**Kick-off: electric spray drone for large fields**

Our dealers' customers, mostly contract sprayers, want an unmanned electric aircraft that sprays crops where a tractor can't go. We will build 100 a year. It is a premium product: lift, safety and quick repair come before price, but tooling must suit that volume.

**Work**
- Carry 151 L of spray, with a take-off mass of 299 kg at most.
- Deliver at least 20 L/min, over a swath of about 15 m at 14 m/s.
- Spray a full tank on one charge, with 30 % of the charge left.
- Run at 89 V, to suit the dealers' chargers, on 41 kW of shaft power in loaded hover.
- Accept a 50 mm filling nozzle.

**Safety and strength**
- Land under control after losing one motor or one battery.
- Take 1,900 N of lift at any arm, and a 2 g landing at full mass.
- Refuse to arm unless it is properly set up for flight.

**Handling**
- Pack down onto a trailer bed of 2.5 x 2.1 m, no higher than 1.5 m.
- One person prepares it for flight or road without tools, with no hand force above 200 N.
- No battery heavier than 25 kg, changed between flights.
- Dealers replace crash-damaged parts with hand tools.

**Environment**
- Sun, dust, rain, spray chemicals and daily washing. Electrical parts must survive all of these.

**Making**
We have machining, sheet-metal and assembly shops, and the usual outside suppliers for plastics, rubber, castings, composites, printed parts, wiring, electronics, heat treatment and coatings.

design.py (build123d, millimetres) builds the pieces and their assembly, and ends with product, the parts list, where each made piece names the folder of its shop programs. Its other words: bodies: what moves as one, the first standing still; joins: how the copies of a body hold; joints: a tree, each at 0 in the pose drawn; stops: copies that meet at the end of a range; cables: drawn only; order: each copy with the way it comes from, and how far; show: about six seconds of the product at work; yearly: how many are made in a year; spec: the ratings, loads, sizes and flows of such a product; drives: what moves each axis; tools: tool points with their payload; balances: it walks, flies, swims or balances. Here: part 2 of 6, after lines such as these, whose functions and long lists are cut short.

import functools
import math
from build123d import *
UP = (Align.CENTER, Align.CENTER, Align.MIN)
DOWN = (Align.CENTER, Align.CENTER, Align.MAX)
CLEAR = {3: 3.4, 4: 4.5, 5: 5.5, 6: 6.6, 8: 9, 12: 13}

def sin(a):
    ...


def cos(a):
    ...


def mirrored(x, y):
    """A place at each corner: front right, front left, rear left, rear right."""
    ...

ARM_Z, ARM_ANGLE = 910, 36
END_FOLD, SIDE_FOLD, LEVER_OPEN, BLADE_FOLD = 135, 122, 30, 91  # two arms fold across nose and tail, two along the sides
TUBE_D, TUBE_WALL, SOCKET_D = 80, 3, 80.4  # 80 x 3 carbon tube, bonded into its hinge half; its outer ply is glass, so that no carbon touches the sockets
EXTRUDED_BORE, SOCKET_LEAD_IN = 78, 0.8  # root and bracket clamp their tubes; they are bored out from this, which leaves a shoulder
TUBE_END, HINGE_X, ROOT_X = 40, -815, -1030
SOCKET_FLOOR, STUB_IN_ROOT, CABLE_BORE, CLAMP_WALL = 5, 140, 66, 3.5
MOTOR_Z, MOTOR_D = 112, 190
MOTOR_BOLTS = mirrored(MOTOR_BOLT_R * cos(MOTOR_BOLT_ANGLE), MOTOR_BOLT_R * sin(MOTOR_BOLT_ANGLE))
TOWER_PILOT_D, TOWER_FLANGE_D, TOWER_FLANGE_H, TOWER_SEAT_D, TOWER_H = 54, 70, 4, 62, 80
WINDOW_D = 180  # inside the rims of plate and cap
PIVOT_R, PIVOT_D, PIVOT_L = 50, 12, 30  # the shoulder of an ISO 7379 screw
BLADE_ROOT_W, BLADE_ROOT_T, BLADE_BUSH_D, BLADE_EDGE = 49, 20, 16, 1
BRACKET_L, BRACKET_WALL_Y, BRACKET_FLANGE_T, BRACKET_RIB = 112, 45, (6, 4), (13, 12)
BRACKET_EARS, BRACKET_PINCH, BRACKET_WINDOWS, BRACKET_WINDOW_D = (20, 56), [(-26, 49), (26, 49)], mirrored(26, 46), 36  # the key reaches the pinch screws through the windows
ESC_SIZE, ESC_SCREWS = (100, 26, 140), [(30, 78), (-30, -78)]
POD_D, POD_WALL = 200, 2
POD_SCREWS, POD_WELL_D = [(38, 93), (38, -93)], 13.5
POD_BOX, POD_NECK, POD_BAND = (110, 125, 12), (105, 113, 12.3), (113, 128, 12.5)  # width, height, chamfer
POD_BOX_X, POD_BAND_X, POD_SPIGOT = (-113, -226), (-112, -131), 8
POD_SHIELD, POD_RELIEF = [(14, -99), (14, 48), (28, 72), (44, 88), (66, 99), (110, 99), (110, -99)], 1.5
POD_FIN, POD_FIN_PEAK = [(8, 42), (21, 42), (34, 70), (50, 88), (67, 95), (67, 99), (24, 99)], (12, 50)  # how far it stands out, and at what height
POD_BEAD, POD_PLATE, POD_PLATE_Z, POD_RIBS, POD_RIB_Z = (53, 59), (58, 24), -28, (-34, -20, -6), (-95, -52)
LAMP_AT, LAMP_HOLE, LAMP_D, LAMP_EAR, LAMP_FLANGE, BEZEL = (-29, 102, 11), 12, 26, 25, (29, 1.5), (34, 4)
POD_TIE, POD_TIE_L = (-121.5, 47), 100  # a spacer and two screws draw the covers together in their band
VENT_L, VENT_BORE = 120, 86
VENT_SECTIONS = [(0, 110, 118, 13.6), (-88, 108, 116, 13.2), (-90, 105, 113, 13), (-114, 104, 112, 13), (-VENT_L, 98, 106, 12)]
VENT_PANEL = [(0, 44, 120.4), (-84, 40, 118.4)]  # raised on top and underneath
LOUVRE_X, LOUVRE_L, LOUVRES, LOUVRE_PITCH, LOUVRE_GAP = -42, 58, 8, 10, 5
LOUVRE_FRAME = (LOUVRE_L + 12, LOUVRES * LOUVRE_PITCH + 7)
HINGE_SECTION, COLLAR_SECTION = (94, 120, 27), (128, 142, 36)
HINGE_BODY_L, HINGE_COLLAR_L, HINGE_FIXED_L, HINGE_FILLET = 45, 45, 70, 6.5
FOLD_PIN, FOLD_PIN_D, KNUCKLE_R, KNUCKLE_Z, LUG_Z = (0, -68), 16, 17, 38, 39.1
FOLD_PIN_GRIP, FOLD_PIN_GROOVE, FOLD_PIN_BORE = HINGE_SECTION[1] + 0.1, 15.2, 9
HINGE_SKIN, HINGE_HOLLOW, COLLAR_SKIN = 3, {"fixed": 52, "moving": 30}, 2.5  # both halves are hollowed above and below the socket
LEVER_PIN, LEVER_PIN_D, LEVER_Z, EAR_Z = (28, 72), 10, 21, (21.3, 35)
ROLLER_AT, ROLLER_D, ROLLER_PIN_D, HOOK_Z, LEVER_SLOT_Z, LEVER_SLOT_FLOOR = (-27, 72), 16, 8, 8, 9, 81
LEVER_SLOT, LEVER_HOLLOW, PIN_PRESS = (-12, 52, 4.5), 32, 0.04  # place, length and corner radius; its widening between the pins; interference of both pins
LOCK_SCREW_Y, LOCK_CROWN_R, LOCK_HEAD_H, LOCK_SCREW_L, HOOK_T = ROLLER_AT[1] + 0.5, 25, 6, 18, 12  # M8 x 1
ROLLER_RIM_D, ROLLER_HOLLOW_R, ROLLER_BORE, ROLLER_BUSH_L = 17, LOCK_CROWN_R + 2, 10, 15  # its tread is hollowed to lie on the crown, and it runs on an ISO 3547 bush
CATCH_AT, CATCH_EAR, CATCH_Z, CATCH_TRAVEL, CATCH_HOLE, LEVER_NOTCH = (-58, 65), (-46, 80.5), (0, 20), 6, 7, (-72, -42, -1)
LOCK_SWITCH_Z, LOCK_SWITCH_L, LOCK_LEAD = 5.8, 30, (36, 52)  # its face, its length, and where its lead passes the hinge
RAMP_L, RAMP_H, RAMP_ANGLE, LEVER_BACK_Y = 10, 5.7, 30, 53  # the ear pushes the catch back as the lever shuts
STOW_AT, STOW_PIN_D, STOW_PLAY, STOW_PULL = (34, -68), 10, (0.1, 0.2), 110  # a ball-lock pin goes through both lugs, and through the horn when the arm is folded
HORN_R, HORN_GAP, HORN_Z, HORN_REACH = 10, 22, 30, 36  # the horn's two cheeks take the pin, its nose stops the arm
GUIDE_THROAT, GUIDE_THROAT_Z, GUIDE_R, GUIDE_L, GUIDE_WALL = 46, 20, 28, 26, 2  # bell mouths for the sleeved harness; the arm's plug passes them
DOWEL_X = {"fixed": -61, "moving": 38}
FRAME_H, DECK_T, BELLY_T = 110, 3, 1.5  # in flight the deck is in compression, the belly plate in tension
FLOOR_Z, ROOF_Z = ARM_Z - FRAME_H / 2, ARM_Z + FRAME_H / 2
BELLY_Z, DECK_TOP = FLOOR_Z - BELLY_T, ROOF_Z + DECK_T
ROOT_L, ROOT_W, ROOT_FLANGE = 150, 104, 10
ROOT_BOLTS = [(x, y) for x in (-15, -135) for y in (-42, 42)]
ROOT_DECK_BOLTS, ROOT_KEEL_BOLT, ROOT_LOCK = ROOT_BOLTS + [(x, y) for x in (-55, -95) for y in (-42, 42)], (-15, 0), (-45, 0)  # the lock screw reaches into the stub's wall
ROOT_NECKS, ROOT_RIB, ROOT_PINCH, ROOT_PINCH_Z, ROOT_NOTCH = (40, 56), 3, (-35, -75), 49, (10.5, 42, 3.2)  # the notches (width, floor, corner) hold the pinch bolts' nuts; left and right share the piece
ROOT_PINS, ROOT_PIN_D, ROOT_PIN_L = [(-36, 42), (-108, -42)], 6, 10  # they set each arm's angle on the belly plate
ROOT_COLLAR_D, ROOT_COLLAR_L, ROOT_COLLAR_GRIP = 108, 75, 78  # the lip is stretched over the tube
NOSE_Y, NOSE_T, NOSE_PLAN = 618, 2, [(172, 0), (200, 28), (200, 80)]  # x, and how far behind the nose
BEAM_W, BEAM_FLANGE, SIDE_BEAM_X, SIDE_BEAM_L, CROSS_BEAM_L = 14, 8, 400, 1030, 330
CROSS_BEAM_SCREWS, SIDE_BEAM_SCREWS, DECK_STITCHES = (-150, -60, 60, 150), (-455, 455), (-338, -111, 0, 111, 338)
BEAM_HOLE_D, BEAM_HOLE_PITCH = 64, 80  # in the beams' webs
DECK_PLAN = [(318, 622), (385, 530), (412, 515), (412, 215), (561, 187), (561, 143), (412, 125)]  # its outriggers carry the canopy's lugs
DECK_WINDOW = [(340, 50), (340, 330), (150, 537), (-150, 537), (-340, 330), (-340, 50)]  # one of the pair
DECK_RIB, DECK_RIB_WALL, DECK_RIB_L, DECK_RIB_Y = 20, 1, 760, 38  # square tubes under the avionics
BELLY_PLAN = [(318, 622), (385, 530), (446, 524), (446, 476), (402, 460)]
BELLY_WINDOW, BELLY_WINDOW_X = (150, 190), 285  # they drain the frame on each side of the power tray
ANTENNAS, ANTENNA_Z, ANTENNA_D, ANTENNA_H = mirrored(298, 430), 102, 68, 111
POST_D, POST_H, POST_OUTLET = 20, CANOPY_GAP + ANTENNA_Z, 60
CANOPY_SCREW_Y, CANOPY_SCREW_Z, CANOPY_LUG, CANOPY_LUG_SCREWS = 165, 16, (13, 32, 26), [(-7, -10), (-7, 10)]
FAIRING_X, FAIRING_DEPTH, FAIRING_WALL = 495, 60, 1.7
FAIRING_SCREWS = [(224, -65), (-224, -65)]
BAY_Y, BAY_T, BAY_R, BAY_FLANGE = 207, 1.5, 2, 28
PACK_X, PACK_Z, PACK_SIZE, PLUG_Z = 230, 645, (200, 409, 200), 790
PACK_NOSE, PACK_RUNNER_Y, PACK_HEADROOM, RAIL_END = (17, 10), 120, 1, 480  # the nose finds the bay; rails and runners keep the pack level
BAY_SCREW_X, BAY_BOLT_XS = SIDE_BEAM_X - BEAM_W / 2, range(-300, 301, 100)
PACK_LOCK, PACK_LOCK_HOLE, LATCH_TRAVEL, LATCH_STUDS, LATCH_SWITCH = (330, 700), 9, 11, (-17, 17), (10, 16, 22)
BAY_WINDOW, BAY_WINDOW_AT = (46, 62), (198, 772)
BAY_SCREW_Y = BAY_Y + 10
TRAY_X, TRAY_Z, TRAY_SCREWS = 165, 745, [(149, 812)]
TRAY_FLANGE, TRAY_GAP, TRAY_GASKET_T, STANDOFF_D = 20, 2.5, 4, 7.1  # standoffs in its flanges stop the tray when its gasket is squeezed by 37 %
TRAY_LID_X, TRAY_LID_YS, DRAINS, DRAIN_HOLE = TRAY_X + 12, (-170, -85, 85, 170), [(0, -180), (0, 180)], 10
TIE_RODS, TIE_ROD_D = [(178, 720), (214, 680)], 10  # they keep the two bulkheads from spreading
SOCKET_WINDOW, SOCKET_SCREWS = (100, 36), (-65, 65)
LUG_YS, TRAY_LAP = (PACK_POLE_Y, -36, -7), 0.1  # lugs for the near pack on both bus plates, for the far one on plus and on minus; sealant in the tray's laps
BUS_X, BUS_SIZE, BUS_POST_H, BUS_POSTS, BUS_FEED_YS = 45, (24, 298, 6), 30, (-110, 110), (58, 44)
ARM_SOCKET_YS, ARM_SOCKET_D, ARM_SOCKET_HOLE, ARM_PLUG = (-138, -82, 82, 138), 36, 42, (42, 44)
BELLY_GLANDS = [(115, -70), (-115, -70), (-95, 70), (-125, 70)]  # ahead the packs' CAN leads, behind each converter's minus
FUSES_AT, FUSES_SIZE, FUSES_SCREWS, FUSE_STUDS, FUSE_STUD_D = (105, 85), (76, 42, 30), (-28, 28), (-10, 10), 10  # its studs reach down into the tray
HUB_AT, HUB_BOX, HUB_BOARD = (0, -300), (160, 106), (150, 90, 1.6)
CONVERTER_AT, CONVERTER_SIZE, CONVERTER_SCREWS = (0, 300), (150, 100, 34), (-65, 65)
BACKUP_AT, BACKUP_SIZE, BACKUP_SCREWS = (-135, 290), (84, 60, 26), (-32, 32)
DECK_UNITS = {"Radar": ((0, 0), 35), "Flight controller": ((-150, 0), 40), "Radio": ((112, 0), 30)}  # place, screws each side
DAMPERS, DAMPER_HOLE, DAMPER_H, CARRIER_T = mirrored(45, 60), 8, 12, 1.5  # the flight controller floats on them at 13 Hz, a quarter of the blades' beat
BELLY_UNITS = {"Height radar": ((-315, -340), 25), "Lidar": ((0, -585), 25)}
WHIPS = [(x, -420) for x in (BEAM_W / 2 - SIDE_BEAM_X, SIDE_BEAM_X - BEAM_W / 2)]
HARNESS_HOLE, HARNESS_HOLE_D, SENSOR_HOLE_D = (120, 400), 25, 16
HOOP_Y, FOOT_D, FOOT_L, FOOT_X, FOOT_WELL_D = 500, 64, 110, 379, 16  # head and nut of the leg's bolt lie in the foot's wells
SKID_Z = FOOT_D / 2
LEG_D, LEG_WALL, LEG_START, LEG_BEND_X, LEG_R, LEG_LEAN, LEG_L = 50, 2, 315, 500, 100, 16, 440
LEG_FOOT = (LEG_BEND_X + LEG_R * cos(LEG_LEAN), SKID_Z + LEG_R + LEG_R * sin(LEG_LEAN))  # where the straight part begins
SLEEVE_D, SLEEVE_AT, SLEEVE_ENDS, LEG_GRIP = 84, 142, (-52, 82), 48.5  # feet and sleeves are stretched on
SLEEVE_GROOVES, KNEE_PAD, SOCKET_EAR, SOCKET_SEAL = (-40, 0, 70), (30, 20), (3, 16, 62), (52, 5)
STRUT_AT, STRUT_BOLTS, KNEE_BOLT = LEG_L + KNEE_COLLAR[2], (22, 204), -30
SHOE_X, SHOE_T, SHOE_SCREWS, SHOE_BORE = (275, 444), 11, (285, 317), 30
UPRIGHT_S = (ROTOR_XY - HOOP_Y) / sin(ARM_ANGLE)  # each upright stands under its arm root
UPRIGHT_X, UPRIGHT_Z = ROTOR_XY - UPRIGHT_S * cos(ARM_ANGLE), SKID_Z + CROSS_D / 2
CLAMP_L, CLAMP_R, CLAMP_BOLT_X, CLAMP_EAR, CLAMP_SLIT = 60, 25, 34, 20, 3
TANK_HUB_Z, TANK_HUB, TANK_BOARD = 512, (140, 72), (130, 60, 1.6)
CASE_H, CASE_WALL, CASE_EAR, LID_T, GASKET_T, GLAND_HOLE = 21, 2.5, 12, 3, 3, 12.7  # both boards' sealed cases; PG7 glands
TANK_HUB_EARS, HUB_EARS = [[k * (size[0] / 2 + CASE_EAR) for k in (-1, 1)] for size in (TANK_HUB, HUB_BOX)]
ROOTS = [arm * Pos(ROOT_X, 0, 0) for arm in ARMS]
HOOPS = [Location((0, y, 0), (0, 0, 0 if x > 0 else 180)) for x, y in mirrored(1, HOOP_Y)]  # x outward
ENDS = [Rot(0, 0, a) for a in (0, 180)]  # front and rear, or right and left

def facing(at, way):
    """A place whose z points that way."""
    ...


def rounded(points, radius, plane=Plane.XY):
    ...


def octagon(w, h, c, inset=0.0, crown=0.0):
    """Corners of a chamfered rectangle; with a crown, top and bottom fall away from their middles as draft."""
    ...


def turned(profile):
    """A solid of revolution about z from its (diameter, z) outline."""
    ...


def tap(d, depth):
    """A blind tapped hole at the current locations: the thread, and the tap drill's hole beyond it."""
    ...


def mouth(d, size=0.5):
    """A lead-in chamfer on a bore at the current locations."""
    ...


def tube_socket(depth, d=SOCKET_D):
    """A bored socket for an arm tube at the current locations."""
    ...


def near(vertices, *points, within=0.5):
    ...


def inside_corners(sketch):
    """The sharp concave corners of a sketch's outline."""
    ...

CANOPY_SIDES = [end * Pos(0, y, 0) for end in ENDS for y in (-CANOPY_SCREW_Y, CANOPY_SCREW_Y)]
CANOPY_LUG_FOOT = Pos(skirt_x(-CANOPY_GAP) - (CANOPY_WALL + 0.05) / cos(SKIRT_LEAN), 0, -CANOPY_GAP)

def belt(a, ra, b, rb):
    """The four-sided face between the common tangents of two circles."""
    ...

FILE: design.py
def make_blade_bush():
    d, half = BLADE_BUSH_D - 0.1, BLADE_ROOT_T / 2
    with BuildPart() as bush:
        add(turned([(PIVOT_D + 0.05, -half), (d - 1, -half), (d, 1 - half), (d, half - 1), (d - 1, half), (PIVOT_D + 0.05, half)]))
    return bush.part


# ---------------------------------------------------------------- pod
def bracket_section():
    """The extruded section across the arm (y, z): a slit clamp for the tube, two walls for the controllers, two motor flanges."""
    inner, (flange_t, middle_t), (rib_w, rib_h) = BRACKET_WALL_Y - 3, BRACKET_FLANGE_T, BRACKET_RIB
    side = [(inner, 0)]
    for z in (ESC_SCREWS[0][1], POD_SCREWS[0][1]):  # wall and flange have a rib wherever they are tapped
        side += [(inner, z - 4), (inner - 4, z - 4), (inner - 4, z + 4), (inner, z + 4)]
    outer, near_side = MOTOR_BOLTS[2][1] + rib_w / 2, MOTOR_BOLTS[2][1] - rib_w / 2
    side += [(y, MOTOR_Z - z) for y, z in ((inner, flange_t), (outer, flange_t), (outer, rib_h), (near_side, rib_h), (near_side, middle_t))]
    with BuildSketch() as section:
        Rectangle(2 * BRACKET_WALL_Y, 2 * MOTOR_Z)
        for k in (1, -1):
            with BuildSketch(mode=Mode.SUBTRACT) as void:
                Polygon(*[(k * y, k * z) for y, z in side], *[(-k * y, k * z) for y, z in reversed(side)], align=None)
                Circle(TUBE_D / 2 + CLAMP_WALL, mode=Mode.SUBTRACT)
                Rectangle(*BRACKET_EARS, align=(Align.CENTER, Align.MIN), mode=Mode.SUBTRACT)
                fillet(void.vertices(), 1.5)
        Circle(EXTRUDED_BORE / 2, mode=Mode.SUBTRACT)
        Rectangle(CLAMP_SLIT, BRACKET_EARS[1] + 1, align=(Align.CENTER, Align.MIN), mode=Mode.SUBTRACT)
    return section.sketch


BRACKET_SIDE_HOLES = [((x, k * BRACKET_WALL_Y, k * z), (0, k, 0)) for k in (1, -1) for x, z in ESC_SCREWS + POD_SCREWS]


def make_pod_bracket():
    with BuildPart() as bracket:
        extrude(Plane.YZ * bracket_section(), amount=BRACKET_L / 2, both=True)
        with Locations((0, 0, MOTOR_Z), (0, 0, -MOTOR_Z)):
            Cylinder(TOWER_PILOT_D / 2 + 0.1, 2 * BRACKET_RIB[1], mode=Mode.SUBTRACT)
            with Locations(*MOTOR_BOLTS):
                Cylinder(6 / 2, 2 * BRACKET_RIB[1], mode=Mode.SUBTRACT)
        with Locations(facing((-BRACKET_L / 2, 0, 0), (-1, 0, 0))):
            tube_socket(BRACKET_L / 2 + TUBE_END, TUBE_D)
        with Locations(*[facing((x, k * BRACKET_WALL_Y, z), (0, k, 0)) for x, z in BRACKET_WINDOWS for k in (1, -1)]):
            Cylinder(BRACKET_WINDOW_D / 2, 4, align=DOWN, mode=Mode.SUBTRACT)
        for k, d in ((1, CLEAR[6]), (-1, 6)):
            with Locations(*[facing((x, 0, z), (0, k, 0)) for x, z in BRACKET_PINCH]):
                Cylinder(d / 2, BRACKET_EARS[0], align=UP, mode=Mode.SUBTRACT)
        with Locations(facing((0, BRACKET_WALL_Y, 0), (0, 1, 0))):  # for the set screw that clocks the pod
            Cylinder(6 / 2, 10, align=DOWN, mode=Mode.SUBTRACT)
        with Locations(*[facing(*hole) for hole in BRACKET_SIDE_HOLES]):
            Cylinder(4 / 2, 10, align=DOWN, mode=Mode.SUBTRACT)
    return bracket.part


def pod_duct(section, wall, start, end):
    """A length of the box round the arm; top, bottom and ends have draft from the covers' parting."""
    half = section[0] / 2 + 1
    with BuildPart() as duct:
        with BuildSketch(Plane.YZ.offset(start)):
            Polygon(*octagon(*section, wall, crown=0.8), align=None)
        extrude(amount=end - start)
        with BuildSketch():
            Polygon((start, 0), (start + 0.8, -half), (end - 0.8, -half), (end, 0), (end - 0.8, half), (start + 0.8, half), align=None)
        extrude(amount=section[1], both=True, mode=Mode.INTERSECT)
    return duct.part


def pod_relief(outline, profile, wall=0.0, draft=0):
    """A raised part of the left cover, from its outline seen from the side (x, z) and its profile (diameter, z)."""
    with BuildPart() as relief:
        with BuildSketch(Plane.XZ.offset(-60 * bool(draft))):
            Polygon(*outline, align=None)
            if wall:
                offset(amount=-wall, kind=Kind.INTERSECTION)
        extrude(amount=-POD_D / 2 - 15 + 60 * bool(draft), taper=draft)
        add(turned([(0, profile[0][1]), *[(d - 2 * wall, z) for d, z in profile], (0, profile[-1][1])]), mode=Mode.INTERSECT)
    return relief.part


def lamp_outline(grow=0.0):
    """The lamp's bezel with the ear for its screw."""
    with BuildSketch() as outline:
        Circle(BEZEL[0] / 2 + grow)
        with Locations((LAMP_EAR, 0)):
            Circle(6 + grow)
        add(belt((0, 0), BEZEL[0] / 2 + grow, (LAMP_EAR, 0), 6 + grow))
    return outline.sketch


LAMP_SEATS = [Plane((LAMP_AT[0], k * LAMP_AT[1], LAMP_AT[2]), x_dir=(1, 0, 0), z_dir=(0, k, 0)).location for k in (1, -1)]
POD_TIE_SEAT = facing((POD_TIE[0], POD_BAND[0] / 2, POD_TIE[1]), (0, 1, 0))


@functools.cache
def pod_body(wall=0.0):
    """The pod's housing as a solid, with the left cover's shield, fin, plate and lamp seat; with a wall, the room inside it, open at both motors and toward the arm."""
    d, h, lip, shield, (out, peak) = POD_D - 2 * wall, MOTOR_Z - 0.3, WINDOW_D - 1, POD_D + 2 * POD_RELIEF, POD_FIN_PEAK
    half = [(d, h - 10.2), (d - 12, h - 3.2), (lip, h - wall), (lip, h + 3), (0, h + 3)] if wall else [(d, h - 9.5), (d - 14, h - 1.2), (lip, h), (0, h)]
    with BuildPart() as body:
        add(turned([(u, -z) for u, z in reversed(half)] + half))
        add(pod_duct(POD_NECK, wall, POD_BOX_X[1] - POD_SPIGOT - 2 * wall, -60))
        add(pod_duct(POD_BOX, wall, POD_BOX_X[1] + wall, POD_BOX_X[0] - wall))
        add(pod_duct(POD_BAND, wall, POD_BAND_X[1] + wall, POD_BAND_X[0] - wall))
        add(pod_relief(POD_SHIELD, [(POD_D - 1, wall - 98), (shield, wall - 95), (shield, 95 - wall), (POD_D - 1, 98 - wall)], wall))
        add(pod_relief(POD_FIN, [(POD_D + 2 * out - 4, 40), (POD_D + 2 * out, peak), (shield + 1, 99)], wall, 1.5))
        add(pod_relief([(x, POD_PLATE_Z + z) for x, z in octagon(*POD_PLATE, 5)], [(shield + 2, -99), (shield + 2, 0)], wall, 3))
        extrude(LAMP_SEATS[0] * Pos(0, 0, -24) * lamp_outline(7 - wall), amount=24 - wall, dir=(0, 1, 0), taper=10)
    return body.part


def pod_ribs():
    """The bead round the shield, and the ribs under the plate."""
    (bead_x, bead_z), (low, high), shield = POD_BEAD, POD_RIB_Z, POD_D + 2 * POD_RELIEF
    with BuildPart() as ribs:
        add(pod_relief([(bead_x, 0), (POD_D, 0), (POD_D, 99), (bead_x, 99)], [(shield - 1, bead_z - 3), (shield + 2.4, bead_z - 1), (shield + 2.4, bead_z + 1), (shield - 1, bead_z + 3)]))
        for x in POD_RIBS:
            add(pod_relief([(x - 2.2, low), (x + 2.2, low), (x + 2.2, high), (x - 2.2, high)], [(shield + 1, -99), (shield + 1, 0)], draft=1.5))
    return ribs.part


def pod_wells(d):
    """Sunk seats for the cover's screws, which reach in to the bracket."""
    with BuildPart() as wells:
        with Locations(*[facing((x, BRACKET_WALL_Y, z), (0, 1, 0)) for x, z in POD_SCREWS]):
            Cone(d / 2, d / 2 + 0.9, 60, align=UP)
    return wells.part


def pod_bosses():
    """Round the wells, and for the spacer."""
    return [*pod_wells(POD_WELL_D).solids(), POD_TIE_SEAT * Cone(3.8, 4.2, (POD_BAND[0] - POD_TIE_L) / 2, align=DOWN, mode=Mode.PRIVATE)]


@functools.cache
def make_pod_cover_left():
    with BuildPart() as cover:
        add(pod_body())
        add(pod_ribs())
        add(pod_body(POD_WALL).cut(*pod_bosses()), mode=Mode.SUBTRACT)
        split(bisect_by=Plane.XZ, keep=Keep.BOTTOM)
        add(pod_wells(8.5).moved(Pos(0, 3, 0)), mode=Mode.SUBTRACT)
        with Locations(*[facing((x, BRACKET_WALL_Y + 3, z), (0, 1, 0)) for x, z in POD_SCREWS], POD_TIE_SEAT, LAMP_SEATS[0] * Pos(LAMP_EAR, 0, 0)):
            Cylinder(CLEAR[4] / 2, 7, align=DOWN, mode=Mode.SUBTRACT)
        with Locations(LAMP_SEATS[0]):
            Cylinder(LAMP_HOLE / 2, POD_WALL, align=DOWN, mode=Mode.SUBTRACT)
    return cover.part


def make_pod_cover_right():
    with BuildPart() as cover:
        add(make_pod_cover_left().mirror(Plane.XZ))
    return cover.part


def vent_body(wall=0.0):
    with BuildPart() as body:
        for x, *section in VENT_SECTIONS:
            with BuildSketch(Plane.YZ.offset(x + wall * (x < 0))):
                Polygon(*octagon(*section, wall), align=None)
        loft(ruled=True)
    return body.part


def make_pod_vent():
    """The pale louvred block: the inlet of the air that cools controllers and motors. It slides back along the arm to free the covers."""
    with BuildPart() as vent:
        add(vent_body())
        with BuildSketch(Plane.XZ):
            with Locations((LOUVRE_X, 0)):
                RectangleRounded(*LOUVRE_FRAME, 3)
        extrude(amount=VENT_SECTIONS[0][1] / 2 + 0.8, both=True)
        for x, w, h in VENT_PANEL:
            with BuildSketch(Plane.YZ.offset(x)):
                Rectangle(w, h)
        loft(ruled=True)
        add(vent_body(POD_WALL), mode=Mode.SUBTRACT)
        with BuildSketch(Plane.XZ):
            with Locations((LOUVRE_X, 0)):
                with GridLocations(0, LOUVRE_PITCH, 1, LOUVRES):
                    RectangleRounded(LOUVRE_L, LOUVRE_GAP, 1.5)
        extrude(amount=POD_D, both=True, mode=Mode.SUBTRACT)
        with BuildSketch(Plane.YZ):
            Circle(VENT_BORE / 2)
        extrude(amount=-VENT_L, mode=Mode.SUBTRACT)
    return vent.part


# ---------------------------------------------------------------- arm hinge
def hinge_section(*lugs):
    """The body's section (y, z) with lugs (y out, z from, z to) on its sides, and fillets between."""
    with BuildSketch() as section:
        Polygon(*octagon(*HINGE_SECTION), align=None)
        for y, low, high in lugs:
            with Locations((y / 2, (low + high) / 2)):
                Rectangle(abs(y), high - low)
            if max(high, -low) == HINGE_SECTION[1] / 2:  # the fork's lugs stand on a square shoulder
                with Locations((-HINGE_SECTION[0] / 4, (low + high) / 4)):
                    Rectangle(HINGE_SECTION[0] / 2, abs(low + high) / 2)
        fillet(inside_corners(section), HINGE_FILLET)
    return section.sketch


def hinge_lug(lugs, plan, start, end):
    """What of those lugs lies within a plan (x, y)."""
    with BuildPart() as lug:
        extrude(Plane.YZ.offset(start) * hinge_section(*lugs), amount=end - start)
        extrude(plan, amount=100, both=True, mode=Mode.INTERSECT)
    return lug.part


def lug_plan(points, start, end, side, circle, keep=()):
    """A lug's plan with the strip of the body that it grows from, filleted where they meet."""
    with BuildSketch() as plan:
        with Locations(((start + end) / 2, side * (HINGE_SECTION[0] / 4 + 5))):
            Rectangle(end - start, HINGE_SECTION[0] / 2 - 10)
        Polygon(*points, align=None)
        with Locations(circle[0]):
            Circle(circle[1])
        corners = inside_corners(plan)
        fillet([v for v in corners if v not in near(corners, *keep)], HINGE_FILLET)
    return plan.sketch


def ramp(start, end, under):
    """The room of a ramp on an underside, whose foot runs between two points."""
    with BuildPart() as room:
        with BuildSketch(Plane.XY.offset(under)):
            SlotCenterPoint([(a + b) / 2 for a, b in zip(start, end)], end, 2 * RAMP_L)
        extrude(amount=RAMP_H, taper=90 - RAMP_ANGLE)
    return room.part


def folded(fold, x, y):
    """Where a point of the moving half lies when the arm is folded."""
    fx, fy = FOLD_PIN
    return fx + (x - fx) * cos(fold) + (y - fy) * sin(fold), fy - (x - fx) * sin(fold) + (y - fy) * cos(fold)


def hinge_hollows():
    """The pockets (y, z) above and below the socket, as far as the cutter passes."""
    with BuildSketch() as hollows:
        Polygon(*octagon(*HINGE_SECTION, HINGE_SKIN + HINGE_FILLET - 0.3), align=None)
        Circle(SOCKET_D / 2 + HINGE_SKIN + HINGE_FILLET - 0.3, mode=Mode.SUBTRACT)
        offset(amount=HINGE_FILLET - 0.3)
    return hollows.sketch


CATCH_RAMP = [(x, CATCH_EAR[1] + 0.5) for x in (-HINGE_FIXED_L - 2, CATCH_EAR[0] + 2)]


def make_hinge_moving():
    half, length, top = HINGE_SECTION[0] / 2, HINGE_BODY_L + HINGE_COLLAR_L, HINGE_SECTION[1] / 2
    (fx, fy), (lx, ly) = FOLD_PIN, LEVER_PIN
    lugs = lug_plan([(fx + KNUCKLE_R * sin(25), fy - KNUCKLE_R * cos(25)), (HINGE_BODY_L, fy - 11), (HINGE_BODY_L, -30), (0, -30), (0, fy)], 0, HINGE_BODY_L, -1, (FOLD_PIN, KNUCKLE_R))
    ears = lug_plan([(0, 30), (HINGE_BODY_L, 30), (HINGE_BODY_L, ly - 3), (lx + 12 * sin(55), ly + 12 * cos(55)), (lx - 12 * sin(50), ly + 12 * cos(50)), (0, half + 8)], 0, HINGE_BODY_L, 1, (LEVER_PIN, 12))
    with BuildPart() as half_hinge:
        extrude(Plane.YZ * hinge_section(), amount=HINGE_BODY_L)
        add(hinge_lug([(fy - KNUCKLE_R, LUG_Z, top), (fy - KNUCKLE_R, -top, -LUG_Z)], lugs, 0, HINGE_BODY_L))
        for z in (LUG_Z, -top):
            extrude(Pos(0, 0, z) * lugs.split(Plane.YZ, Keep.BOTTOM), amount=top - LUG_Z, dir=(0, 0, 1))
        add(hinge_lug([(ly + 12, *EAR_Z), (ly + 12, -EAR_Z[1], -EAR_Z[0])], ears, 0, HINGE_BODY_L))
        extrude(rounded(octagon(*COLLAR_SECTION), 20, Plane.YZ.offset(HINGE_BODY_L)), amount=HINGE_COLLAR_L)
        with BuildSketch(Plane.YZ.offset(length)):  # the collar is hollow round the tube's socket
            add(rounded(octagon(*COLLAR_SECTION, COLLAR_SKIN), 20 - COLLAR_SKIN))
            Circle(SOCKET_D / 2 + CLAMP_WALL, mode=Mode.SUBTRACT)
        extrude(amount=4 - HINGE_COLLAR_L, mode=Mode.SUBTRACT)
        extrude(Plane.YZ * hinge_hollows(), amount=HINGE_HOLLOW["moving"], dir=(1, 0, 0), mode=Mode.SUBTRACT)
        with Locations(facing((length, 0, 0), (1, 0, 0))):
            Hole(CABLE_BORE / 2)
            tube_socket(length - SOCKET_FLOOR)
        for at, d in ((FOLD_PIN, FOLD_PIN_D), (LEVER_PIN, LEVER_PIN_D - PIN_PRESS), (STOW_AT, STOW_PIN_D + STOW_PLAY[0])):
            with Locations(at):
                Hole(d / 2)
        with Locations((*STOW_AT, top)):
            mouth(STOW_PIN_D + STOW_PLAY[0])
        with Locations((DOWEL_X["moving"], 0, top)):
            Cylinder(8 / 2, top - 30, align=DOWN, mode=Mode.SUBTRACT)
    return half_hinge.part


def horn(fold):
    """It grows from the knuckle: two cheeks for the stow pin, each with a nose on which the folded arm stops."""
    half, (fx, fy), eye = HINGE_SECTION[0] / 2, FOLD_PIN, folded(fold, *STOW_AT)
    rim = [(FOLD_PIN, KNUCKLE_R), *[(folded(fold, x, -half - 2), 2) for x in (14, HORN_REACH)], (eye, HORN_R)]
    with BuildSketch() as cheeks:
        add(knuckle_plan())
        add(belt(*rim[0], *rim[-1]))
        with Locations(eye):
            Circle(HORN_R)
        fillet([v for v in inside_corners(cheeks) if v.Y < fy + 10], HINGE_FILLET)
    with BuildSketch() as nose:
        Polygon(*[at for at, r in rim[::-1]], align=None)
        for (a, ra), (b, rb) in zip(rim, rim[1:]):
            add(belt(a, ra, b, rb))
            with Locations(b):
                Circle(rb)
    with BuildPart() as part:
        extrude(cheeks.sketch, amount=KNUCKLE_Z, both=True)
        extrude(nose.sketch, amount=HORN_Z, both=True)
        with Locations((0, -half - 10, 0)):
            Box(200, 100, 200, align=(Align.CENTER, Align.MAX, Align.CENTER), mode=Mode.INTERSECT)
        with BuildSketch(Plane.YZ):
            with Locations((fy - KNUCKLE_R - 0.5, 0)):
                RectangleRounded(60, 2 * HORN_GAP, HINGE_FILLET, align=(Align.MAX, Align.CENTER))
        extrude(amount=100, both=True, mode=Mode.SUBTRACT)
        with Locations(eye):
            Hole((STOW_PIN_D + STOW_PLAY[1]) / 2)
        with Locations((*eye, KNUCKLE_Z)):
            mouth(STOW_PIN_D + STOW_PLAY[1])
    return part.part


def knuckle_plan():
    half, (fx, fy) = HINGE_SECTION[0] / 2, FOLD_PIN
    web = [(-44, -30), (-44, -half), (fx - KNUCKLE_R * sin(50), fy - KNUCKLE_R * cos(50)), (fx, fy), (0, -30)]
    return lug_plan(web, -HINGE_FIXED_L, 0, -1, (FOLD_PIN, KNUCKLE_R), [(0, fy + KNUCKLE_R)])


def fixed_half(fold):
    half, top, fy, (ear_x, ear_y) = HINGE_SECTION[0] / 2, HINGE_SECTION[1] / 2, FOLD_PIN[1], CATCH_EAR
    with BuildSketch() as hook:
        Polygon((0, 20), (0, LOCK_SCREW_Y + HOOK_Z), (-HOOK_T, LOCK_SCREW_Y + HOOK_Z), (-HOOK_T, half + 14), (-HOOK_T - 14, half), (-80, half), (-80, 20), align=None)
        fillet(inside_corners(hook), 8.5)
    ear = lug_plan([(-HINGE_FIXED_L, 30), (ear_x, 30), (ear_x, ear_y), (-HINGE_FIXED_L, ear_y)], -HINGE_FIXED_L, 0, 1, (CATCH_AT, CATCH_HOLE))
    with BuildPart() as half_hinge:
        extrude(Plane.YZ * hinge_section(), amount=-HINGE_FIXED_L)
        add(hinge_lug([(-110, -KNUCKLE_Z, KNUCKLE_Z)], knuckle_plan(), -HINGE_FIXED_L, 0))
        with Locations(FOLD_PIN):
            Cylinder(KNUCKLE_R, 2 * KNUCKLE_Z)
        add(horn(fold))
        with Locations((3, fy + math.sqrt((KNUCKLE_R + HINGE_FILLET) ** 2 - 3 ** 2))):  # cutter relief beside the knuckle
            Hole(HINGE_FILLET)
        add(hinge_lug([(90, -HOOK_Z, HOOK_Z)], hook.sketch, -HINGE_FIXED_L, 0))
        add(hinge_lug([(90, *CATCH_Z)], ear, -HINGE_FIXED_L, 0))
        add(ramp(*CATCH_RAMP, CATCH_Z[0]), mode=Mode.SUBTRACT)
        extrude(Plane.YZ * hinge_hollows(), amount=HINGE_HOLLOW["fixed"], dir=(-1, 0, 0), mode=Mode.SUBTRACT)
        with Locations(facing((-HINGE_FIXED_L, 0, 0), (-1, 0, 0))):
            Hole(CABLE_BORE / 2)
            tube_socket(HINGE_FIXED_L - SOCKET_FLOOR)
        with Locations(facing((0, LOCK_SCREW_Y, 0), (1, 0, 0))):
            Cylinder(8 / 2, HOOK_T, align=DOWN, mode=Mode.SUBTRACT)
        with Locations(FOLD_PIN):
            Hole((FOLD_PIN_D + 2) / 2)
        with Locations((*CATCH_AT, CATCH_Z[1])):  # the switch's thread, M8 x 1, and under it the catch's hole
            Cylinder(8 / 2, CATCH_Z[1] - LOCK_SWITCH_Z + 1.5, align=DOWN, mode=Mode.SUBTRACT)
            Hole(CATCH_HOLE / 2)
        with Locations((DOWEL_X["fixed"], 0, top)):
            Cylinder(8 / 2, top - 30, align=DOWN, mode=Mode.SUBTRACT)
    return half_hinge.part


def make_hinge_fixed():
    return fixed_half(END_FOLD)


def make_hinge_fixed_side():
    return fixed_half(SIDE_FOLD)

def make_lock_lever():
    (lx, ly), (rx, ry), tube = LEVER_PIN, ROLLER_AT, TUBE_D / 2
    with BuildPart() as lever:
        with BuildSketch() as plan:
            Polygon((lx + 4, ly - 10), (lx + 4, ly + 4.1), (lx + 26, ly + 4.1), (lx + 26, ly + 12.1), (lx - 10, ly + 14), (rx - 11, ry + 15), (-64, 76), (-100, 56), (-122, 55),
                    (-137, 60), (-137, 53), (-118, 47), (-114, tube), (-100, tube), (-78, LEVER_BACK_Y), (-45, LEVER_BACK_Y), (rx - 10, ry - 13), (rx + 8, ry - 13), align=None)
            with Locations(LEVER_PIN):
                Circle(11)
            fillet(inside_corners(plan), 5.5)
            fillet(near(plan.vertices(), (lx + 26, ly + 4.1), (lx + 26, ly + 12.1)), 3.9)  # the tail stops the open lever on the collar
            fillet(near(plan.vertices(), (-137, 60), (-137, 53), (-114, tube), (-100, tube)), 2.5)
            fillet(near(plan.vertices(), (lx - 10, ly + 14), (rx - 11, ry + 15), (-64, 76)), 40)
        extrude(amount=LEVER_Z, both=True)
        with Locations((LEVER_NOTCH[0], CATCH_AT[1], LEVER_NOTCH[2])):  # room for the catch's ear
            Box(LEVER_NOTCH[1] - LEVER_NOTCH[0], 60, 2 * LEVER_Z, align=(Align.MIN, Align.CENTER, Align.MIN), mode=Mode.SUBTRACT)
        with BuildSketch(Plane.XZ.offset(-LEVER_SLOT_FLOOR)):  # room for roller and hook
            with Locations((LEVER_SLOT[0], 0)):
                RectangleRounded(LEVER_SLOT[1], 2 * LEVER_SLOT_Z, LEVER_SLOT[2])
            with Locations((LEVER_SLOT[0] + (LEVER_SLOT[1] - LEVER_HOLLOW) / 2, 0)):
                RectangleRounded(LEVER_HOLLOW, LEVER_HOLLOW, LEVER_SLOT[2])
        extrude(amount=40, mode=Mode.SUBTRACT)
        for at, d in ((LEVER_PIN, LEVER_PIN_D + 0.05), (ROLLER_AT, ROLLER_PIN_D - PIN_PRESS), (CATCH_AT, 12)):
            with Locations(at):
                Hole(d / 2)
    return lever.part


def guide_room():
    """The way through a cable guide: it widens to both sides of the throat."""
    with BuildPart() as room:
        with BuildSketch(Plane.XZ):
            Rectangle(CABLE_BORE / 2, GUIDE_L, align=(Align.MIN, Align.MIN))
            with Locations((GUIDE_THROAT / 2 + GUIDE_R, GUIDE_THROAT_Z)):
                Circle(GUIDE_R, mode=Mode.SUBTRACT)
        revolve(axis=Axis.Z)
    return room.part


def make_cable_guide():
    """A bell mouth in the bore of each hinge half, whose face lies on z = 0."""
    seat, collar, top, end = CABLE_BORE - 0.2, TUBE_D - 2 * TUBE_WALL - 1, SOCKET_FLOOR + GUIDE_WALL, GUIDE_THROAT + 2 * GUIDE_WALL + 1
    with BuildPart() as guide:
        add(turned([(0, 0.3), (seat - 0.2, 0.3), (seat, SOCKET_FLOOR), (collar, SOCKET_FLOOR), (collar - 0.2, top), (end + 6, top), (end + 0.6, top + 7), (end, GUIDE_L), (0, GUIDE_L)]))
        add(guide_room(), mode=Mode.SUBTRACT)
    return guide.part


def make_lock_roller():
    half, bore, rim = LEVER_SLOT_Z - 0.3, ROLLER_BORE, ROLLER_RIM_D
    with BuildPart() as roller:
        add(turned([(bore, 1 - half), (bore + 1.2, -half), (rim - 2, -half), (rim, 1 - half), (rim, half - 1), (rim - 2, half), (bore + 1.2, half), (bore, half - 1)]))
        Torus(ROLLER_D / 2 + ROLLER_HOLLOW_R, ROLLER_HOLLOW_R, mode=Mode.SUBTRACT)
    return roller.part


def make_fold_pin():
    d, groove, end = FOLD_PIN_D - 0.03, FOLD_PIN_GROOVE, -FOLD_PIN_GRIP
    with BuildPart() as pin:
        add(turned([(FOLD_PIN_BORE, end - 4), (FOLD_PIN_BORE + 1.2, end - 5), (d - 2, end - 5), (d, end - 4), (d, end - 1.1), (groove, end - 1.1), (groove, end), (d, end), (d, -2), (groove, -2), (groove, 0), (24, 0), (24, 4), (22, 5), (FOLD_PIN_BORE, 5)]))
    return pin.part


# ---------------------------------------------------------------- frame
def root_section():
    """The extruded section of an arm root (y, z): a socket, two bolt flanges, a rib on each side."""
    with BuildSketch() as section:
        with Locations((0, (FRAME_H - ROOT_FLANGE) / 2), (0, (ROOT_FLANGE - FRAME_H) / 2)):
            Rectangle(ROOT_W, ROOT_FLANGE)
        for neck, side in zip(ROOT_NECKS, (Align.MIN, Align.MAX)):
            Rectangle(neck, FRAME_H / 2, align=(Align.CENTER, side))
        Circle(TUBE_D / 2 + CLAMP_WALL)
        Rectangle(ROOT_W, ROOT_RIB)
        fillet(inside_corners(section), 2.5)
        Circle(EXTRUDED_BORE / 2, mode=Mode.SUBTRACT)
    return section.sketch


SOCKET_SCREW_X, ROOT_SHOE_TAP = -UPRIGHT_S - ROOT_X, 14.5
ROOT_SHOE_HOLES = [(SOCKET_SCREW_X + (x - UPRIGHT_X) * cos(ARM_ANGLE), k * (x - UPRIGHT_X) * sin(ARM_ANGLE)) for x in SHOE_SCREWS for k in (1, -1)]  # left and right share the piece


def make_arm_root():
    top, (notch_w, notch_z, notch_r) = FRAME_H / 2, ROOT_NOTCH
    with BuildPart() as root:
        extrude(Plane.YZ * root_section(), amount=-ROOT_L)
        with Locations(facing((0, 0, 0), (1, 0, 0))):
            tube_socket(STUB_IN_ROOT, TUBE_D)
        Box(ROOT_L, CLAMP_SLIT, top, align=(Align.MAX, Align.CENTER, Align.MIN), mode=Mode.SUBTRACT)  # slit on top, the socket is a clamp
        for k in (1, -1):
            with BuildSketch(Plane.XZ.offset(k * ROOT_NECKS[0] / 2)):
                with Locations(*[(x, top) for x in ROOT_PINCH]):
                    RectangleRounded(notch_w, 2 * (top - notch_z), notch_r)
            extrude(amount=k * ROOT_W, mode=Mode.SUBTRACT)
        for x in ROOT_PINCH:
            cross_hole((x, 0, ROOT_PINCH_Z), (0, 1, 0))
        with Locations(*[(x, y, -top) for x, y in ROOT_PINS]):
            Cylinder(ROOT_PIN_D / 2, ROOT_FLANGE + 1, align=UP, mode=Mode.SUBTRACT)
        for k, bolts in ((1, ROOT_DECK_BOLTS), (-1, ROOT_BOLTS)):
            with Locations(*[facing((x, y, k * top), (0, 0, k)) for x, y in bolts]):
                Cylinder(8 / 2, ROOT_FLANGE + 1, align=DOWN, mode=Mode.SUBTRACT)
        with Locations(*[facing((x, y, -top), (0, 0, -1)) for x, y in [ROOT_KEEL_BOLT, ROOT_LOCK, (SOCKET_SCREW_X, 0), *ROOT_SHOE_HOLES[2:]]]):
            Cylinder(8 / 2, 17, align=DOWN, mode=Mode.SUBTRACT)
        with Locations(*[facing((x, y, -top), (0, 0, -1)) for x, y in ROOT_SHOE_HOLES[:2]]):
            tap(8, ROOT_SHOE_TAP)
    return root.part


ROOT_COLLAR = [(ROOT_COLLAR_GRIP, ROOT_COLLAR_L), (ROOT_COLLAR_D - 16, ROOT_COLLAR_L), (ROOT_COLLAR_D - 7, ROOT_COLLAR_L - 4), (ROOT_COLLAR_D - 4, 24), (ROOT_COLLAR_D - 1, 20), (ROOT_COLLAR_D, 0)]
ROOT_COLLAR_ROOM = [(ROOT_COLLAR_D - 5, 0), (ROOT_COLLAR_D - 8.5, 23), (ROOT_COLLAR_D - 12, ROOT_COLLAR_L - 6), (ROOT_COLLAR_D - 18, ROOT_COLLAR_L - 3.5), (ROOT_COLLAR_GRIP, ROOT_COLLAR_L - 3.5)]


def make_root_collar():
    """A rubber boot that keeps spray out of the arm root."""
    with BuildPart() as collar:
        add(turned(ROOT_COLLAR + ROOT_COLLAR_ROOM))
    return collar.part


def beam_section():
    """An extruded channel (y, z) whose web lies on y = 0, with flanges thick enough to tap."""
    with BuildSketch() as section:
        Rectangle(BEAM_W, FRAME_H, align=(Align.MIN, Align.CENTER))
        with Locations((2, 0)):
            Rectangle(BEAM_W, FRAME_H - 2 * BEAM_FLANGE, align=(Align.MIN, Align.CENTER), mode=Mode.SUBTRACT)
        fillet(inside_corners(section), 3)
    return section.sketch


CROSS_BEAM_HOLES = [(x, 5, k) for x in CROSS_BEAM_SCREWS for k in (1, -1)]  # place, thread, top or bottom flange
SIDE_BEAM_HOLES = ([(x, 5, k) for x in SIDE_BEAM_SCREWS for k in (1, -1)] + [(x * BAY_SCREW_Y, 5, k) for x in (1, -1) for k in (1, -1)]
                   + [(x, 5, 1) for x in DECK_STITCHES] + [(x * WHIPS[0][1], 8, -1) for x in (1, -1)])


def beam_windows(length):
    count = (length - BEAM_HOLE_D) // BEAM_HOLE_PITCH
    return [((k - (count - 1) / 2) * BEAM_HOLE_PITCH, 0, 0) for k in range(count)]


def beam(length, holes):
    with BuildPart() as channel:
        extrude(Plane.YZ * beam_section(), amount=length / 2, both=True)
        for x, d, k in holes:
            with Locations(facing((x, BEAM_W / 2, k * FRAME_H / 2), (0, 0, k))):
                Cylinder(d / 2, BEAM_FLANGE + 3, align=DOWN, mode=Mode.SUBTRACT)
        for at in beam_windows(length):
            cross_hole(at, (0, 1, 0), BEAM_HOLE_D)
    return channel.part


def make_cross_beam():
    return beam(CROSS_BEAM_L, CROSS_BEAM_HOLES)


def make_side_beam():
    return beam(SIDE_BEAM_L, SIDE_BEAM_HOLES)


CROSS_BEAMS = [end * Pos(0, NOSE_T - NOSE_Y, ARM_Z) for end in ENDS]
SIDE_BEAMS = [end * Location((SIDE_BEAM_X, 0, ARM_Z), (0, 0, 90)) for end in ENDS]


def plan_of(frames, points):
    return [tuple((frame * Pos(x, y, 0)).position)[:2] for frame in frames for x, y in points]


def beside(at, reach):
    return [(at[0] - reach, at[1]), (at[0] + reach, at[1])]


ROOT_SCREWS, OUTER_ROOT_SCREWS, INNER_ROOT_SCREWS, ROOT_LOCKS, ROOT_DOWELS = (
    plan_of(ROOTS, points) for points in (ROOT_DECK_BOLTS, [*ROOT_BOLTS[:2], ROOT_KEEL_BOLT], ROOT_BOLTS[2:], [ROOT_LOCK], ROOT_PINS))
BEAM_SCREWS = plan_of(CROSS_BEAMS, [(x, BEAM_W / 2) for x in CROSS_BEAM_SCREWS]) + plan_of(SIDE_BEAMS, [(x, BEAM_W / 2) for x in SIDE_BEAM_SCREWS])
BAY_BEAM_SCREWS, BAY_BOLTS = mirrored(BAY_SCREW_X, BAY_SCREW_Y), [(x, k * BAY_SCREW_Y) for k in (-1, 1) for x in BAY_BOLT_XS]
DECK_SCREWS = BEAM_SCREWS + BAY_BEAM_SCREWS + plan_of(SIDE_BEAMS, [(x, BEAM_W / 2) for x in DECK_STITCHES])
SHOE_BOLTS = plan_of(HOOPS, [(x, 0) for x in SHOE_SCREWS])
HUB_FEET = beside(HUB_AT, HUB_EARS[1])
SUPPLY_FEET = [(x + dx, y) for (x, y), screws in ((CONVERTER_AT, CONVERTER_SCREWS), (BACKUP_AT, BACKUP_SCREWS), (FUSES_AT, FUSES_SCREWS)) for dx in screws]
ARM_SOCKETS = [(0, y) for y in ARM_SOCKET_YS]
DECK_UNIT_SCREWS = [p for name in ("Radar", "Radio") for p in beside(*DECK_UNITS[name])] + plan_of([side * CANOPY_LUG_FOOT for side in CANOPY_SIDES], CANOPY_LUG_SCREWS)
CARRIER_AT, CARRIER_REACH = DECK_UNITS["Flight controller"]
DAMPER_HOLES, FUSE_HOLES = plan_of([Pos(CARRIER_AT)], DAMPERS), plan_of([Pos(FUSES_AT)], [(x, 0) for x in FUSE_STUDS])
DECK_PROPS, TRAY_LID_SCREWS = beside((0, 0), TRAY_LID_X), [p for y in TRAY_LID_YS for p in beside((0, y), TRAY_LID_X)]  # two pillars stand the deck's bridge on the tray's walls
BELLY_UNIT_SCREWS = [p for unit in BELLY_UNITS.values() for p in beside(*unit)]


def plate_outline(quarter):
    half = [(x, -y) for x, y in quarter] + quarter[::-1]
    return rounded(half + [(-x, -y) for x, y in half], 12)


def make_deck():
    with BuildPart() as deck:
        with BuildSketch():
            add(plate_outline(DECK_PLAN))
            with Locations(*ENDS):
                add(rounded(DECK_WINDOW, 40), mode=Mode.SUBTRACT)
            with Locations(CARRIER_AT):  # lobes for the dampers
                with Locations(*beside((0, 0), DAMPERS[0][0])):
                    SlotCenterToCenter(2 * DAMPERS[2][1], 24, rotation=90)
            for points, d in ((ROOT_SCREWS, 8.4), (ANTENNAS, CLEAR[8]), (DECK_SCREWS, CLEAR[5]), (DECK_UNIT_SCREWS + DECK_PROPS, CLEAR[4]), (DAMPER_HOLES, DAMPER_HOLE)):
                with Locations(*points):
                    Circle(d / 2, mode=Mode.SUBTRACT)
        extrude(amount=DECK_T)
    return deck.part


def make_carrier():
    """The flight controller's plate, which stands on four dampers."""
    with BuildPart() as carrier:
        with BuildSketch() as plan:
            Rectangle(2 * DAMPERS[0][0], 50)
            with Locations(*beside((0, 0), DAMPERS[0][0])):
                SlotCenterToCenter(2 * DAMPERS[2][1], 22, rotation=90)
            fillet(inside_corners(plan), 10)
            for points, d in ((DAMPERS, DAMPER_HOLE), (beside((0, 0), CARRIER_REACH), CLEAR[4])):
                with Locations(*points):
                    Circle(d / 2, mode=Mode.SUBTRACT)
        extrude(amount=CARRIER_T)
    return carrier.part


def make_deck_rib():
    with BuildPart() as rib:
        with BuildSketch():
            RectangleRounded(DECK_RIB, DECK_RIB, DECK_RIB_WALL)
            Rectangle(DECK_RIB - 2 * DECK_RIB_WALL, DECK_RIB - 2 * DECK_RIB_WALL, mode=Mode.SUBTRACT)
        extrude(amount=DECK_RIB_L / 2, both=True)
    return rib.part


def make_belly_plate():
    with BuildPart() as belly:
        with BuildSketch():
            add(plate_outline(BELLY_PLAN))
            with Locations(*beside((0, 0), BELLY_WINDOW_X)):
                RectangleRounded(*BELLY_WINDOW, 30, mode=Mode.SUBTRACT)
            for points, d in ((OUTER_ROOT_SCREWS + INNER_ROOT_SCREWS + ROOT_LOCKS, 8.4), (SHOE_BOLTS + mirrored(UPRIGHT_X, HOOP_Y) + WHIPS, CLEAR[8]), (BEAM_SCREWS + BAY_BEAM_SCREWS + BAY_BOLTS, CLEAR[5]),
                              (BELLY_UNIT_SCREWS + SUPPLY_FEET + TRAY_LID_SCREWS + DECK_PROPS, CLEAR[4]), (HUB_FEET, CLEAR[6]), ([at for at, reach in BELLY_UNITS.values()], SENSOR_HOLE_D), ([HARNESS_HOLE], HARNESS_HOLE_D),
                              (ROOT_DOWELS, ROOT_PIN_D + 0.2), (ARM_SOCKETS, ARM_SOCKET_HOLE), (BELLY_GLANDS, GLAND_HOLE), (FUSE_HOLES, FUSE_STUD_D + 1)):
                with Locations(*points):
                    Circle(d / 2, mode=Mode.SUBTRACT)
        extrude(amount=BELLY_T)
    return belly.part


def strip(points, radius, t):
    """The section of a bent sheet from the corners of its middle line."""
    with BuildSketch() as section:
        with BuildLine():
            FilletPolyline(*points, radius=radius + t / 2)
            offset(amount=t / 2, side=Side.BOTH)
        make_face()
        for end, before in ((points[0], points[1]), (points[-1], points[-2])):
            with Locations(Location(end, math.degrees(math.atan2(end[1] - before[1], end[0] - before[0])))):
                Rectangle(t, 2 * t, align=(Align.MIN, Align.CENTER), mode=Mode.SUBTRACT)
    return section.sketch


NOSE_R, NOSE_H = 10, FRAME_H - 1
NOSE_LINE = [(-x, y + NOSE_T / 2) for x, y in NOSE_PLAN[::-1]] + [(x, y + NOSE_T / 2) for x, y in NOSE_PLAN]


def make_nose_panel():
    with BuildPart() as panel:
        extrude(strip(NOSE_LINE, NOSE_R, NOSE_T), amount=NOSE_H / 2, both=True)
    return panel.part


def make_antenna_post():
    with BuildPart() as post:
        Cylinder(POST_D / 2, POST_H, align=UP)
        chamfer(post.edges().filter_by(GeomType.CIRCLE), 0.5)
        with Locations((0, 0, POST_H)):
            Cylinder(12 / 2, 18, align=DOWN, mode=Mode.SUBTRACT)
            Cylinder(10.2 / 2, 50, align=DOWN, mode=Mode.SUBTRACT)
        with Locations(Rot(180, 0, 0)):
            tap(8, 14)
        with Locations(facing((0, 0, POST_OUTLET), (1, 0, 0))):
            Cylinder(9 / 2, 20, align=UP, mode=Mode.SUBTRACT)
    return post.part


# ---------------------------------------------------------------- battery bays and power tray
def flange(at, along, out, length, width):
    """A square bend and its flange. at: the middle of the web's edge, on the face that becomes the inside of the bend."""
    with BuildPart() as part:
        with BuildSketch(Plane(at, x_dir=out, z_dir=Vector(out).cross(Vector(along)))):
            with Locations((BAY_R, 0)):
                Circle(BAY_R + BAY_T)
                Circle(BAY_R, mode=Mode.SUBTRACT)
                Rectangle(10, 10, align=(Align.MAX, Align.MIN), mode=Mode.INTERSECT)
            with Locations((BAY_R, BAY_R)):
                Rectangle(length - BAY_R, BAY_T, align=(Align.MIN, Align.MIN))
        extrude(amount=width / 2, both=True)
    return part.part


BAY_TOP, BAY_BOTTOM, BAY_END = BELLY_Z - BAY_T - BAY_R, PACK_Z + BAY_R, FAIRING_X + FAIRING_DEPTH - FAIRING_WALL - BAY_T - BAY_R
BAY_TAB_Z = ROOF_Z + FAIRING_SCREWS[0][1]
BAY_RAIL, BAY_SIDE = (PACK_X + 2, RAIL_END), PACK_X + PACK_SIZE[0]
BULKHEAD = [(128, 700), (150, 662), (205, 662), (BAY_RAIL[0] - 6, BAY_BOTTOM + 4), (BAY_RAIL[0], BAY_BOTTOM + 4), (BAY_RAIL[0], BAY_BOTTOM), (BAY_RAIL[1], BAY_BOTTOM),
            (BAY_RAIL[1], 668), (BAY_SIDE + 10, 680), (BAY_SIDE + 2, 702), (FAIRING_X - 8, 765), (FAIRING_X + 5, 845), (BAY_END - 6, BAY_TAB_Z - 25), (BAY_END, BAY_TAB_Z - 25), (BAY_END, BAY_TAB_Z + 25),
            (FAIRING_X - 20, BAY_TAB_Z + 25), (SIDE_BEAM_X + 20, BAY_TOP - 4), (SIDE_BEAM_X + 2, BAY_TOP - 4), (SIDE_BEAM_X + 2, BAY_TOP)]
CLINCH_HOLE = {5: 6.4, 6: 8.75}


def make_bulkhead():
    """The wall ahead of or behind both packs; its inner face lies on y = 0. The packs slide on its lower flanges."""
    with BuildPart() as bulkhead:
        with BuildSketch(Plane.XZ):
            Polygon(*BULKHEAD, *[(-x, z) for x, z in reversed(BULKHEAD)], align=None)
            for points, d in ((TRAY_SCREWS + TIE_RODS, CLEAR[5]), ([PACK_LOCK], PACK_LOCK_HOLE), ([(PACK_LOCK[0] + x, PACK_LOCK[1]) for x in LATCH_STUDS], 4)):
                with Locations(*[(k * x, z) for x, z in points for k in (1, -1)]):
                    Circle(d / 2, mode=Mode.SUBTRACT)
            with Locations(*beside((0, BAY_WINDOW_AT[1]), BAY_WINDOW_AT[0])):  # they show whether a pack's plug is home
                RectangleRounded(*BAY_WINDOW, 5, mode=Mode.SUBTRACT)
        extrude(amount=BAY_T)
        add(flange((0, -BAY_T, BAY_TOP), (0, 0, 1), (0, -1, 0), BAY_FLANGE, 2 * BULKHEAD[-1][0]))
        for k in (1, -1):
            add(flange((k * sum(BAY_RAIL) / 2, 0, BAY_BOTTOM), (0, 0, -1), (0, 1, 0), BAY_FLANGE, BAY_RAIL[1] - BAY_RAIL[0]))
            add(flange((k * BAY_END, -BAY_T, BAY_TAB_Z), (k, 0, 0), (0, -1, 0), BAY_FLANGE, 50))
            with Locations(facing((k * (BAY_END + BAY_R), BAY_Y - FAIRING_SCREWS[0][0], BAY_TAB_Z), (1, 0, 0))):
                Cylinder(CLINCH_HOLE[5] / 2, 5, mode=Mode.SUBTRACT)
        with Locations(*[(x, BAY_Y - BAY_SCREW_Y, BELLY_Z) for x in (-BAY_SCREW_X, *BAY_BOLT_XS, BAY_SCREW_X)]):
            Cylinder(CLEAR[5] / 2, 5, mode=Mode.SUBTRACT)
    return bulkhead.part


def make_tie_rod():
    with BuildPart() as tie:
        Cylinder(TIE_ROD_D / 2, 2 * BAY_Y)
        with Locations(*[facing((0, 0, k * BAY_Y), (0, 0, k)) for k in (1, -1)]):
            tap(5, 11)
    return tie.part


TRAY_TOP, TRAY_Y = BELLY_Z - TRAY_GAP, BAY_Y - BAY_T - BAY_R
TRAY_SIDE, TRAY_EAR = TRAY_TOP - BAY_T - BAY_R, (TRAY_X + 8, 10)  # where the flanges begin; the end walls' ears close the corners
TRAY_END, TRAY_TAB = BAY_Y - BAY_T - TRAY_LAP, (TRAY_Z + 8, TRAY_TOP - TRAY_EAR[1] - 2)  # the end walls' outer faces; the side walls' tabs lap over them
TRAY_PLAN = (TRAY_X - BAY_T - BAY_R, TRAY_END - BAY_T - BAY_R)
BUS_FEET = [(k * BUS_X, y) for k in (1, -1) for y in BUS_POSTS]
BUS_LUGS = [(BUS_X, LUG_YS[0], 0), (BUS_X, LUG_YS[1], 180), (-BUS_X, LUG_YS[0], 180), (-BUS_X, LUG_YS[2], 0)]  # place and heading; plus is on the right
BUS_HOLES = [([*BUS_POSTS, *ARM_SOCKET_YS], CLEAR[6]), (LUG_YS, CLEAR[8]), (BUS_FEED_YS, 4)]  # plus and minus share the piece


def make_power_tray():
    """A box whose laps and corners are closed with sealant; the belly plate is its lid, screwed to its flanges and to the bulkheads'."""
    (edge, end), low = TRAY_PLAN, TRAY_Z + BAY_T
    with BuildPart() as tray:
        with BuildSketch(Plane.XY.offset(TRAY_Z)):
            Rectangle(2 * edge, 2 * end)
            for points, d in ((BUS_FEET, CLEAR[6]), (DRAINS, DRAIN_HOLE)):
                with Locations(*points):
                    Circle(d / 2, mode=Mode.SUBTRACT)
        extrude(amount=BAY_T)
        for k in (1, -1):
            add(flange((0, k * end, low), (0, k, 0), (0, 0, 1), TRAY_TOP - low, 2 * edge))
            with Locations((0, k * (TRAY_END - BAY_T / 2), TRAY_TOP)):
                Box(2 * TRAY_EAR[0], BAY_T, TRAY_EAR[1], align=DOWN)
            add(flange((k * edge, 0, low), (k, 0, 0), (0, 0, 1), TRAY_SIDE - low, 2 * end))
            with Locations((k * (TRAY_X - BAY_T / 2), 0, TRAY_TAB[0] - 3)):
                Box(BAY_T, 2 * TRAY_Y, TRAY_SIDE - TRAY_TAB[0] + 3, align=UP)
            add(flange((k * TRAY_X, 0, TRAY_SIDE), (0, 0, 1), (k, 0, 0), TRAY_FLANGE, 2 * TRAY_Y))
            with BuildSketch(Plane.YZ.offset(k * TRAY_X)):
                with Locations((0, PLUG_Z)):
                    RectangleRounded(*SOCKET_WINDOW, 4)
                with Locations(*[(y, PLUG_Z) for y in SOCKET_SCREWS]):
                    Circle(CLEAR[5] / 2)
            extrude(amount=3, both=True, mode=Mode.SUBTRACT)
            for j in (1, -1):
                add(flange((k * (TRAY_X - BAY_T), j * TRAY_Y, sum(TRAY_TAB) / 2), (0, j, 0), (-k, 0, 0), BAY_FLANGE, TRAY_TAB[1] - TRAY_TAB[0]))
        for y, d in ((BAY_Y - BAY_T / 2, CLEAR[5]), (TRAY_END - BAY_T / 2, CLINCH_HOLE[5])):
            with Locations(*[facing((*at, z), (0, 1, 0)) for x, z in TRAY_SCREWS for at in mirrored(x, y)]):
                Cylinder(d / 2, BAY_T + TRAY_LAP, mode=Mode.SUBTRACT)
        with Locations(*[(x, y, TRAY_TOP) for x, y in TRAY_LID_SCREWS + DECK_PROPS]):
            Cylinder(STANDOFF_D / 2, BAY_T, align=DOWN, mode=Mode.SUBTRACT)
    return tray.part


def make_tray_gasket():
    """Stuck under the belly plate, inside the row of screws."""
    with BuildPart() as gasket:
        with BuildSketch():
            RectangleRounded(2 * TRAY_EAR[0], 2 * BAY_Y, 3)
            RectangleRounded(2 * TRAY_X + 2, 2 * BAY_Y - 10, 3, mode=Mode.SUBTRACT)
        extrude(amount=TRAY_GASKET_T)
    return gasket.part


def make_bus_plate():
    with BuildPart() as bus:
        with BuildSketch():
            RectangleRounded(*BUS_SIZE[:2], 4)
            for ys, d in BUS_HOLES:
                with Locations(*[(0, y) for y in ys]):
                    Circle(d / 2, mode=Mode.SUBTRACT)
        extrude(amount=BUS_SIZE[2])
    return bus.part


def board(size):
    with BuildPart() as bare:
        Box(*size, align=UP)
    return bare.part


def make_hub_board():
    return board(HUB_BOARD)


def make_tank_board():
    return board(TANK_BOARD)


# ---------------------------------------------------------------- undercarriage
def cross_hole(at, way, d=CLEAR[6]):
    with Locations(facing(at, way)):
        Cylinder(d / 2, 120, mode=Mode.SUBTRACT)


def make_leg():
    """Skid and leg in one bent tube; x runs outward from the aircraft's middle."""
    top = (LEG_FOOT[0] - LEG_L * sin(LEG_LEAN), LEG_FOOT[1] + LEG_L * cos(LEG_LEAN))
    with BuildPart() as leg:
        with BuildLine(Plane.XZ):
            Line((LEG_START, SKID_Z), (LEG_BEND_X, SKID_Z))
            RadiusArc((LEG_BEND_X, SKID_Z), LEG_FOOT, -LEG_R)
            Line(LEG_FOOT, top)
        with BuildSketch(Plane((LEG_START, 0, SKID_Z), z_dir=(1, 0, 0))):
            Circle(LEG_D / 2)
            Circle(LEG_D / 2 - LEG_WALL, mode=Mode.SUBTRACT)
        sweep()
        cross_hole((top[0] - KNEE_BOLT * sin(LEG_LEAN), 0, top[1] + KNEE_BOLT * cos(LEG_LEAN)), (0, 1, 0))
        cross_hole((FOOT_X, 0, SKID_Z), (0, 1, 0))
    return leg.part


def make_foot():
    half = FOOT_L / 2
    with BuildPart() as foot:
        add(turned([(LEG_GRIP, -half), (FOOT_D, -half), (FOOT_D, half), (LEG_GRIP, half)]))
        fillet(foot.edges().filter_by(GeomType.CIRCLE).group_by(SortBy.RADIUS)[-1], 3)
        cross_hole((0, 0, 0), (0, 1, 0), FOOT_WELL_D)
    return foot.part


def make_leg_sleeve():
    low, high = SLEEVE_ENDS
    grooves = [(SLEEVE_D - abs(z) / 35 - deep, z + along) for z in SLEEVE_GROOVES for deep, along in ((0, -2), (3, 0), (0, 2))]
    with BuildPart() as sleeve:
        add(turned([(LEG_GRIP, low), (SLEEVE_D - 12, low), (SLEEVE_D - 2, low + 5), *grooves, (SLEEVE_D - 2.5, high - 5), (SLEEVE_D - 12, high), (LEG_GRIP, high)]))
    return sleeve.part
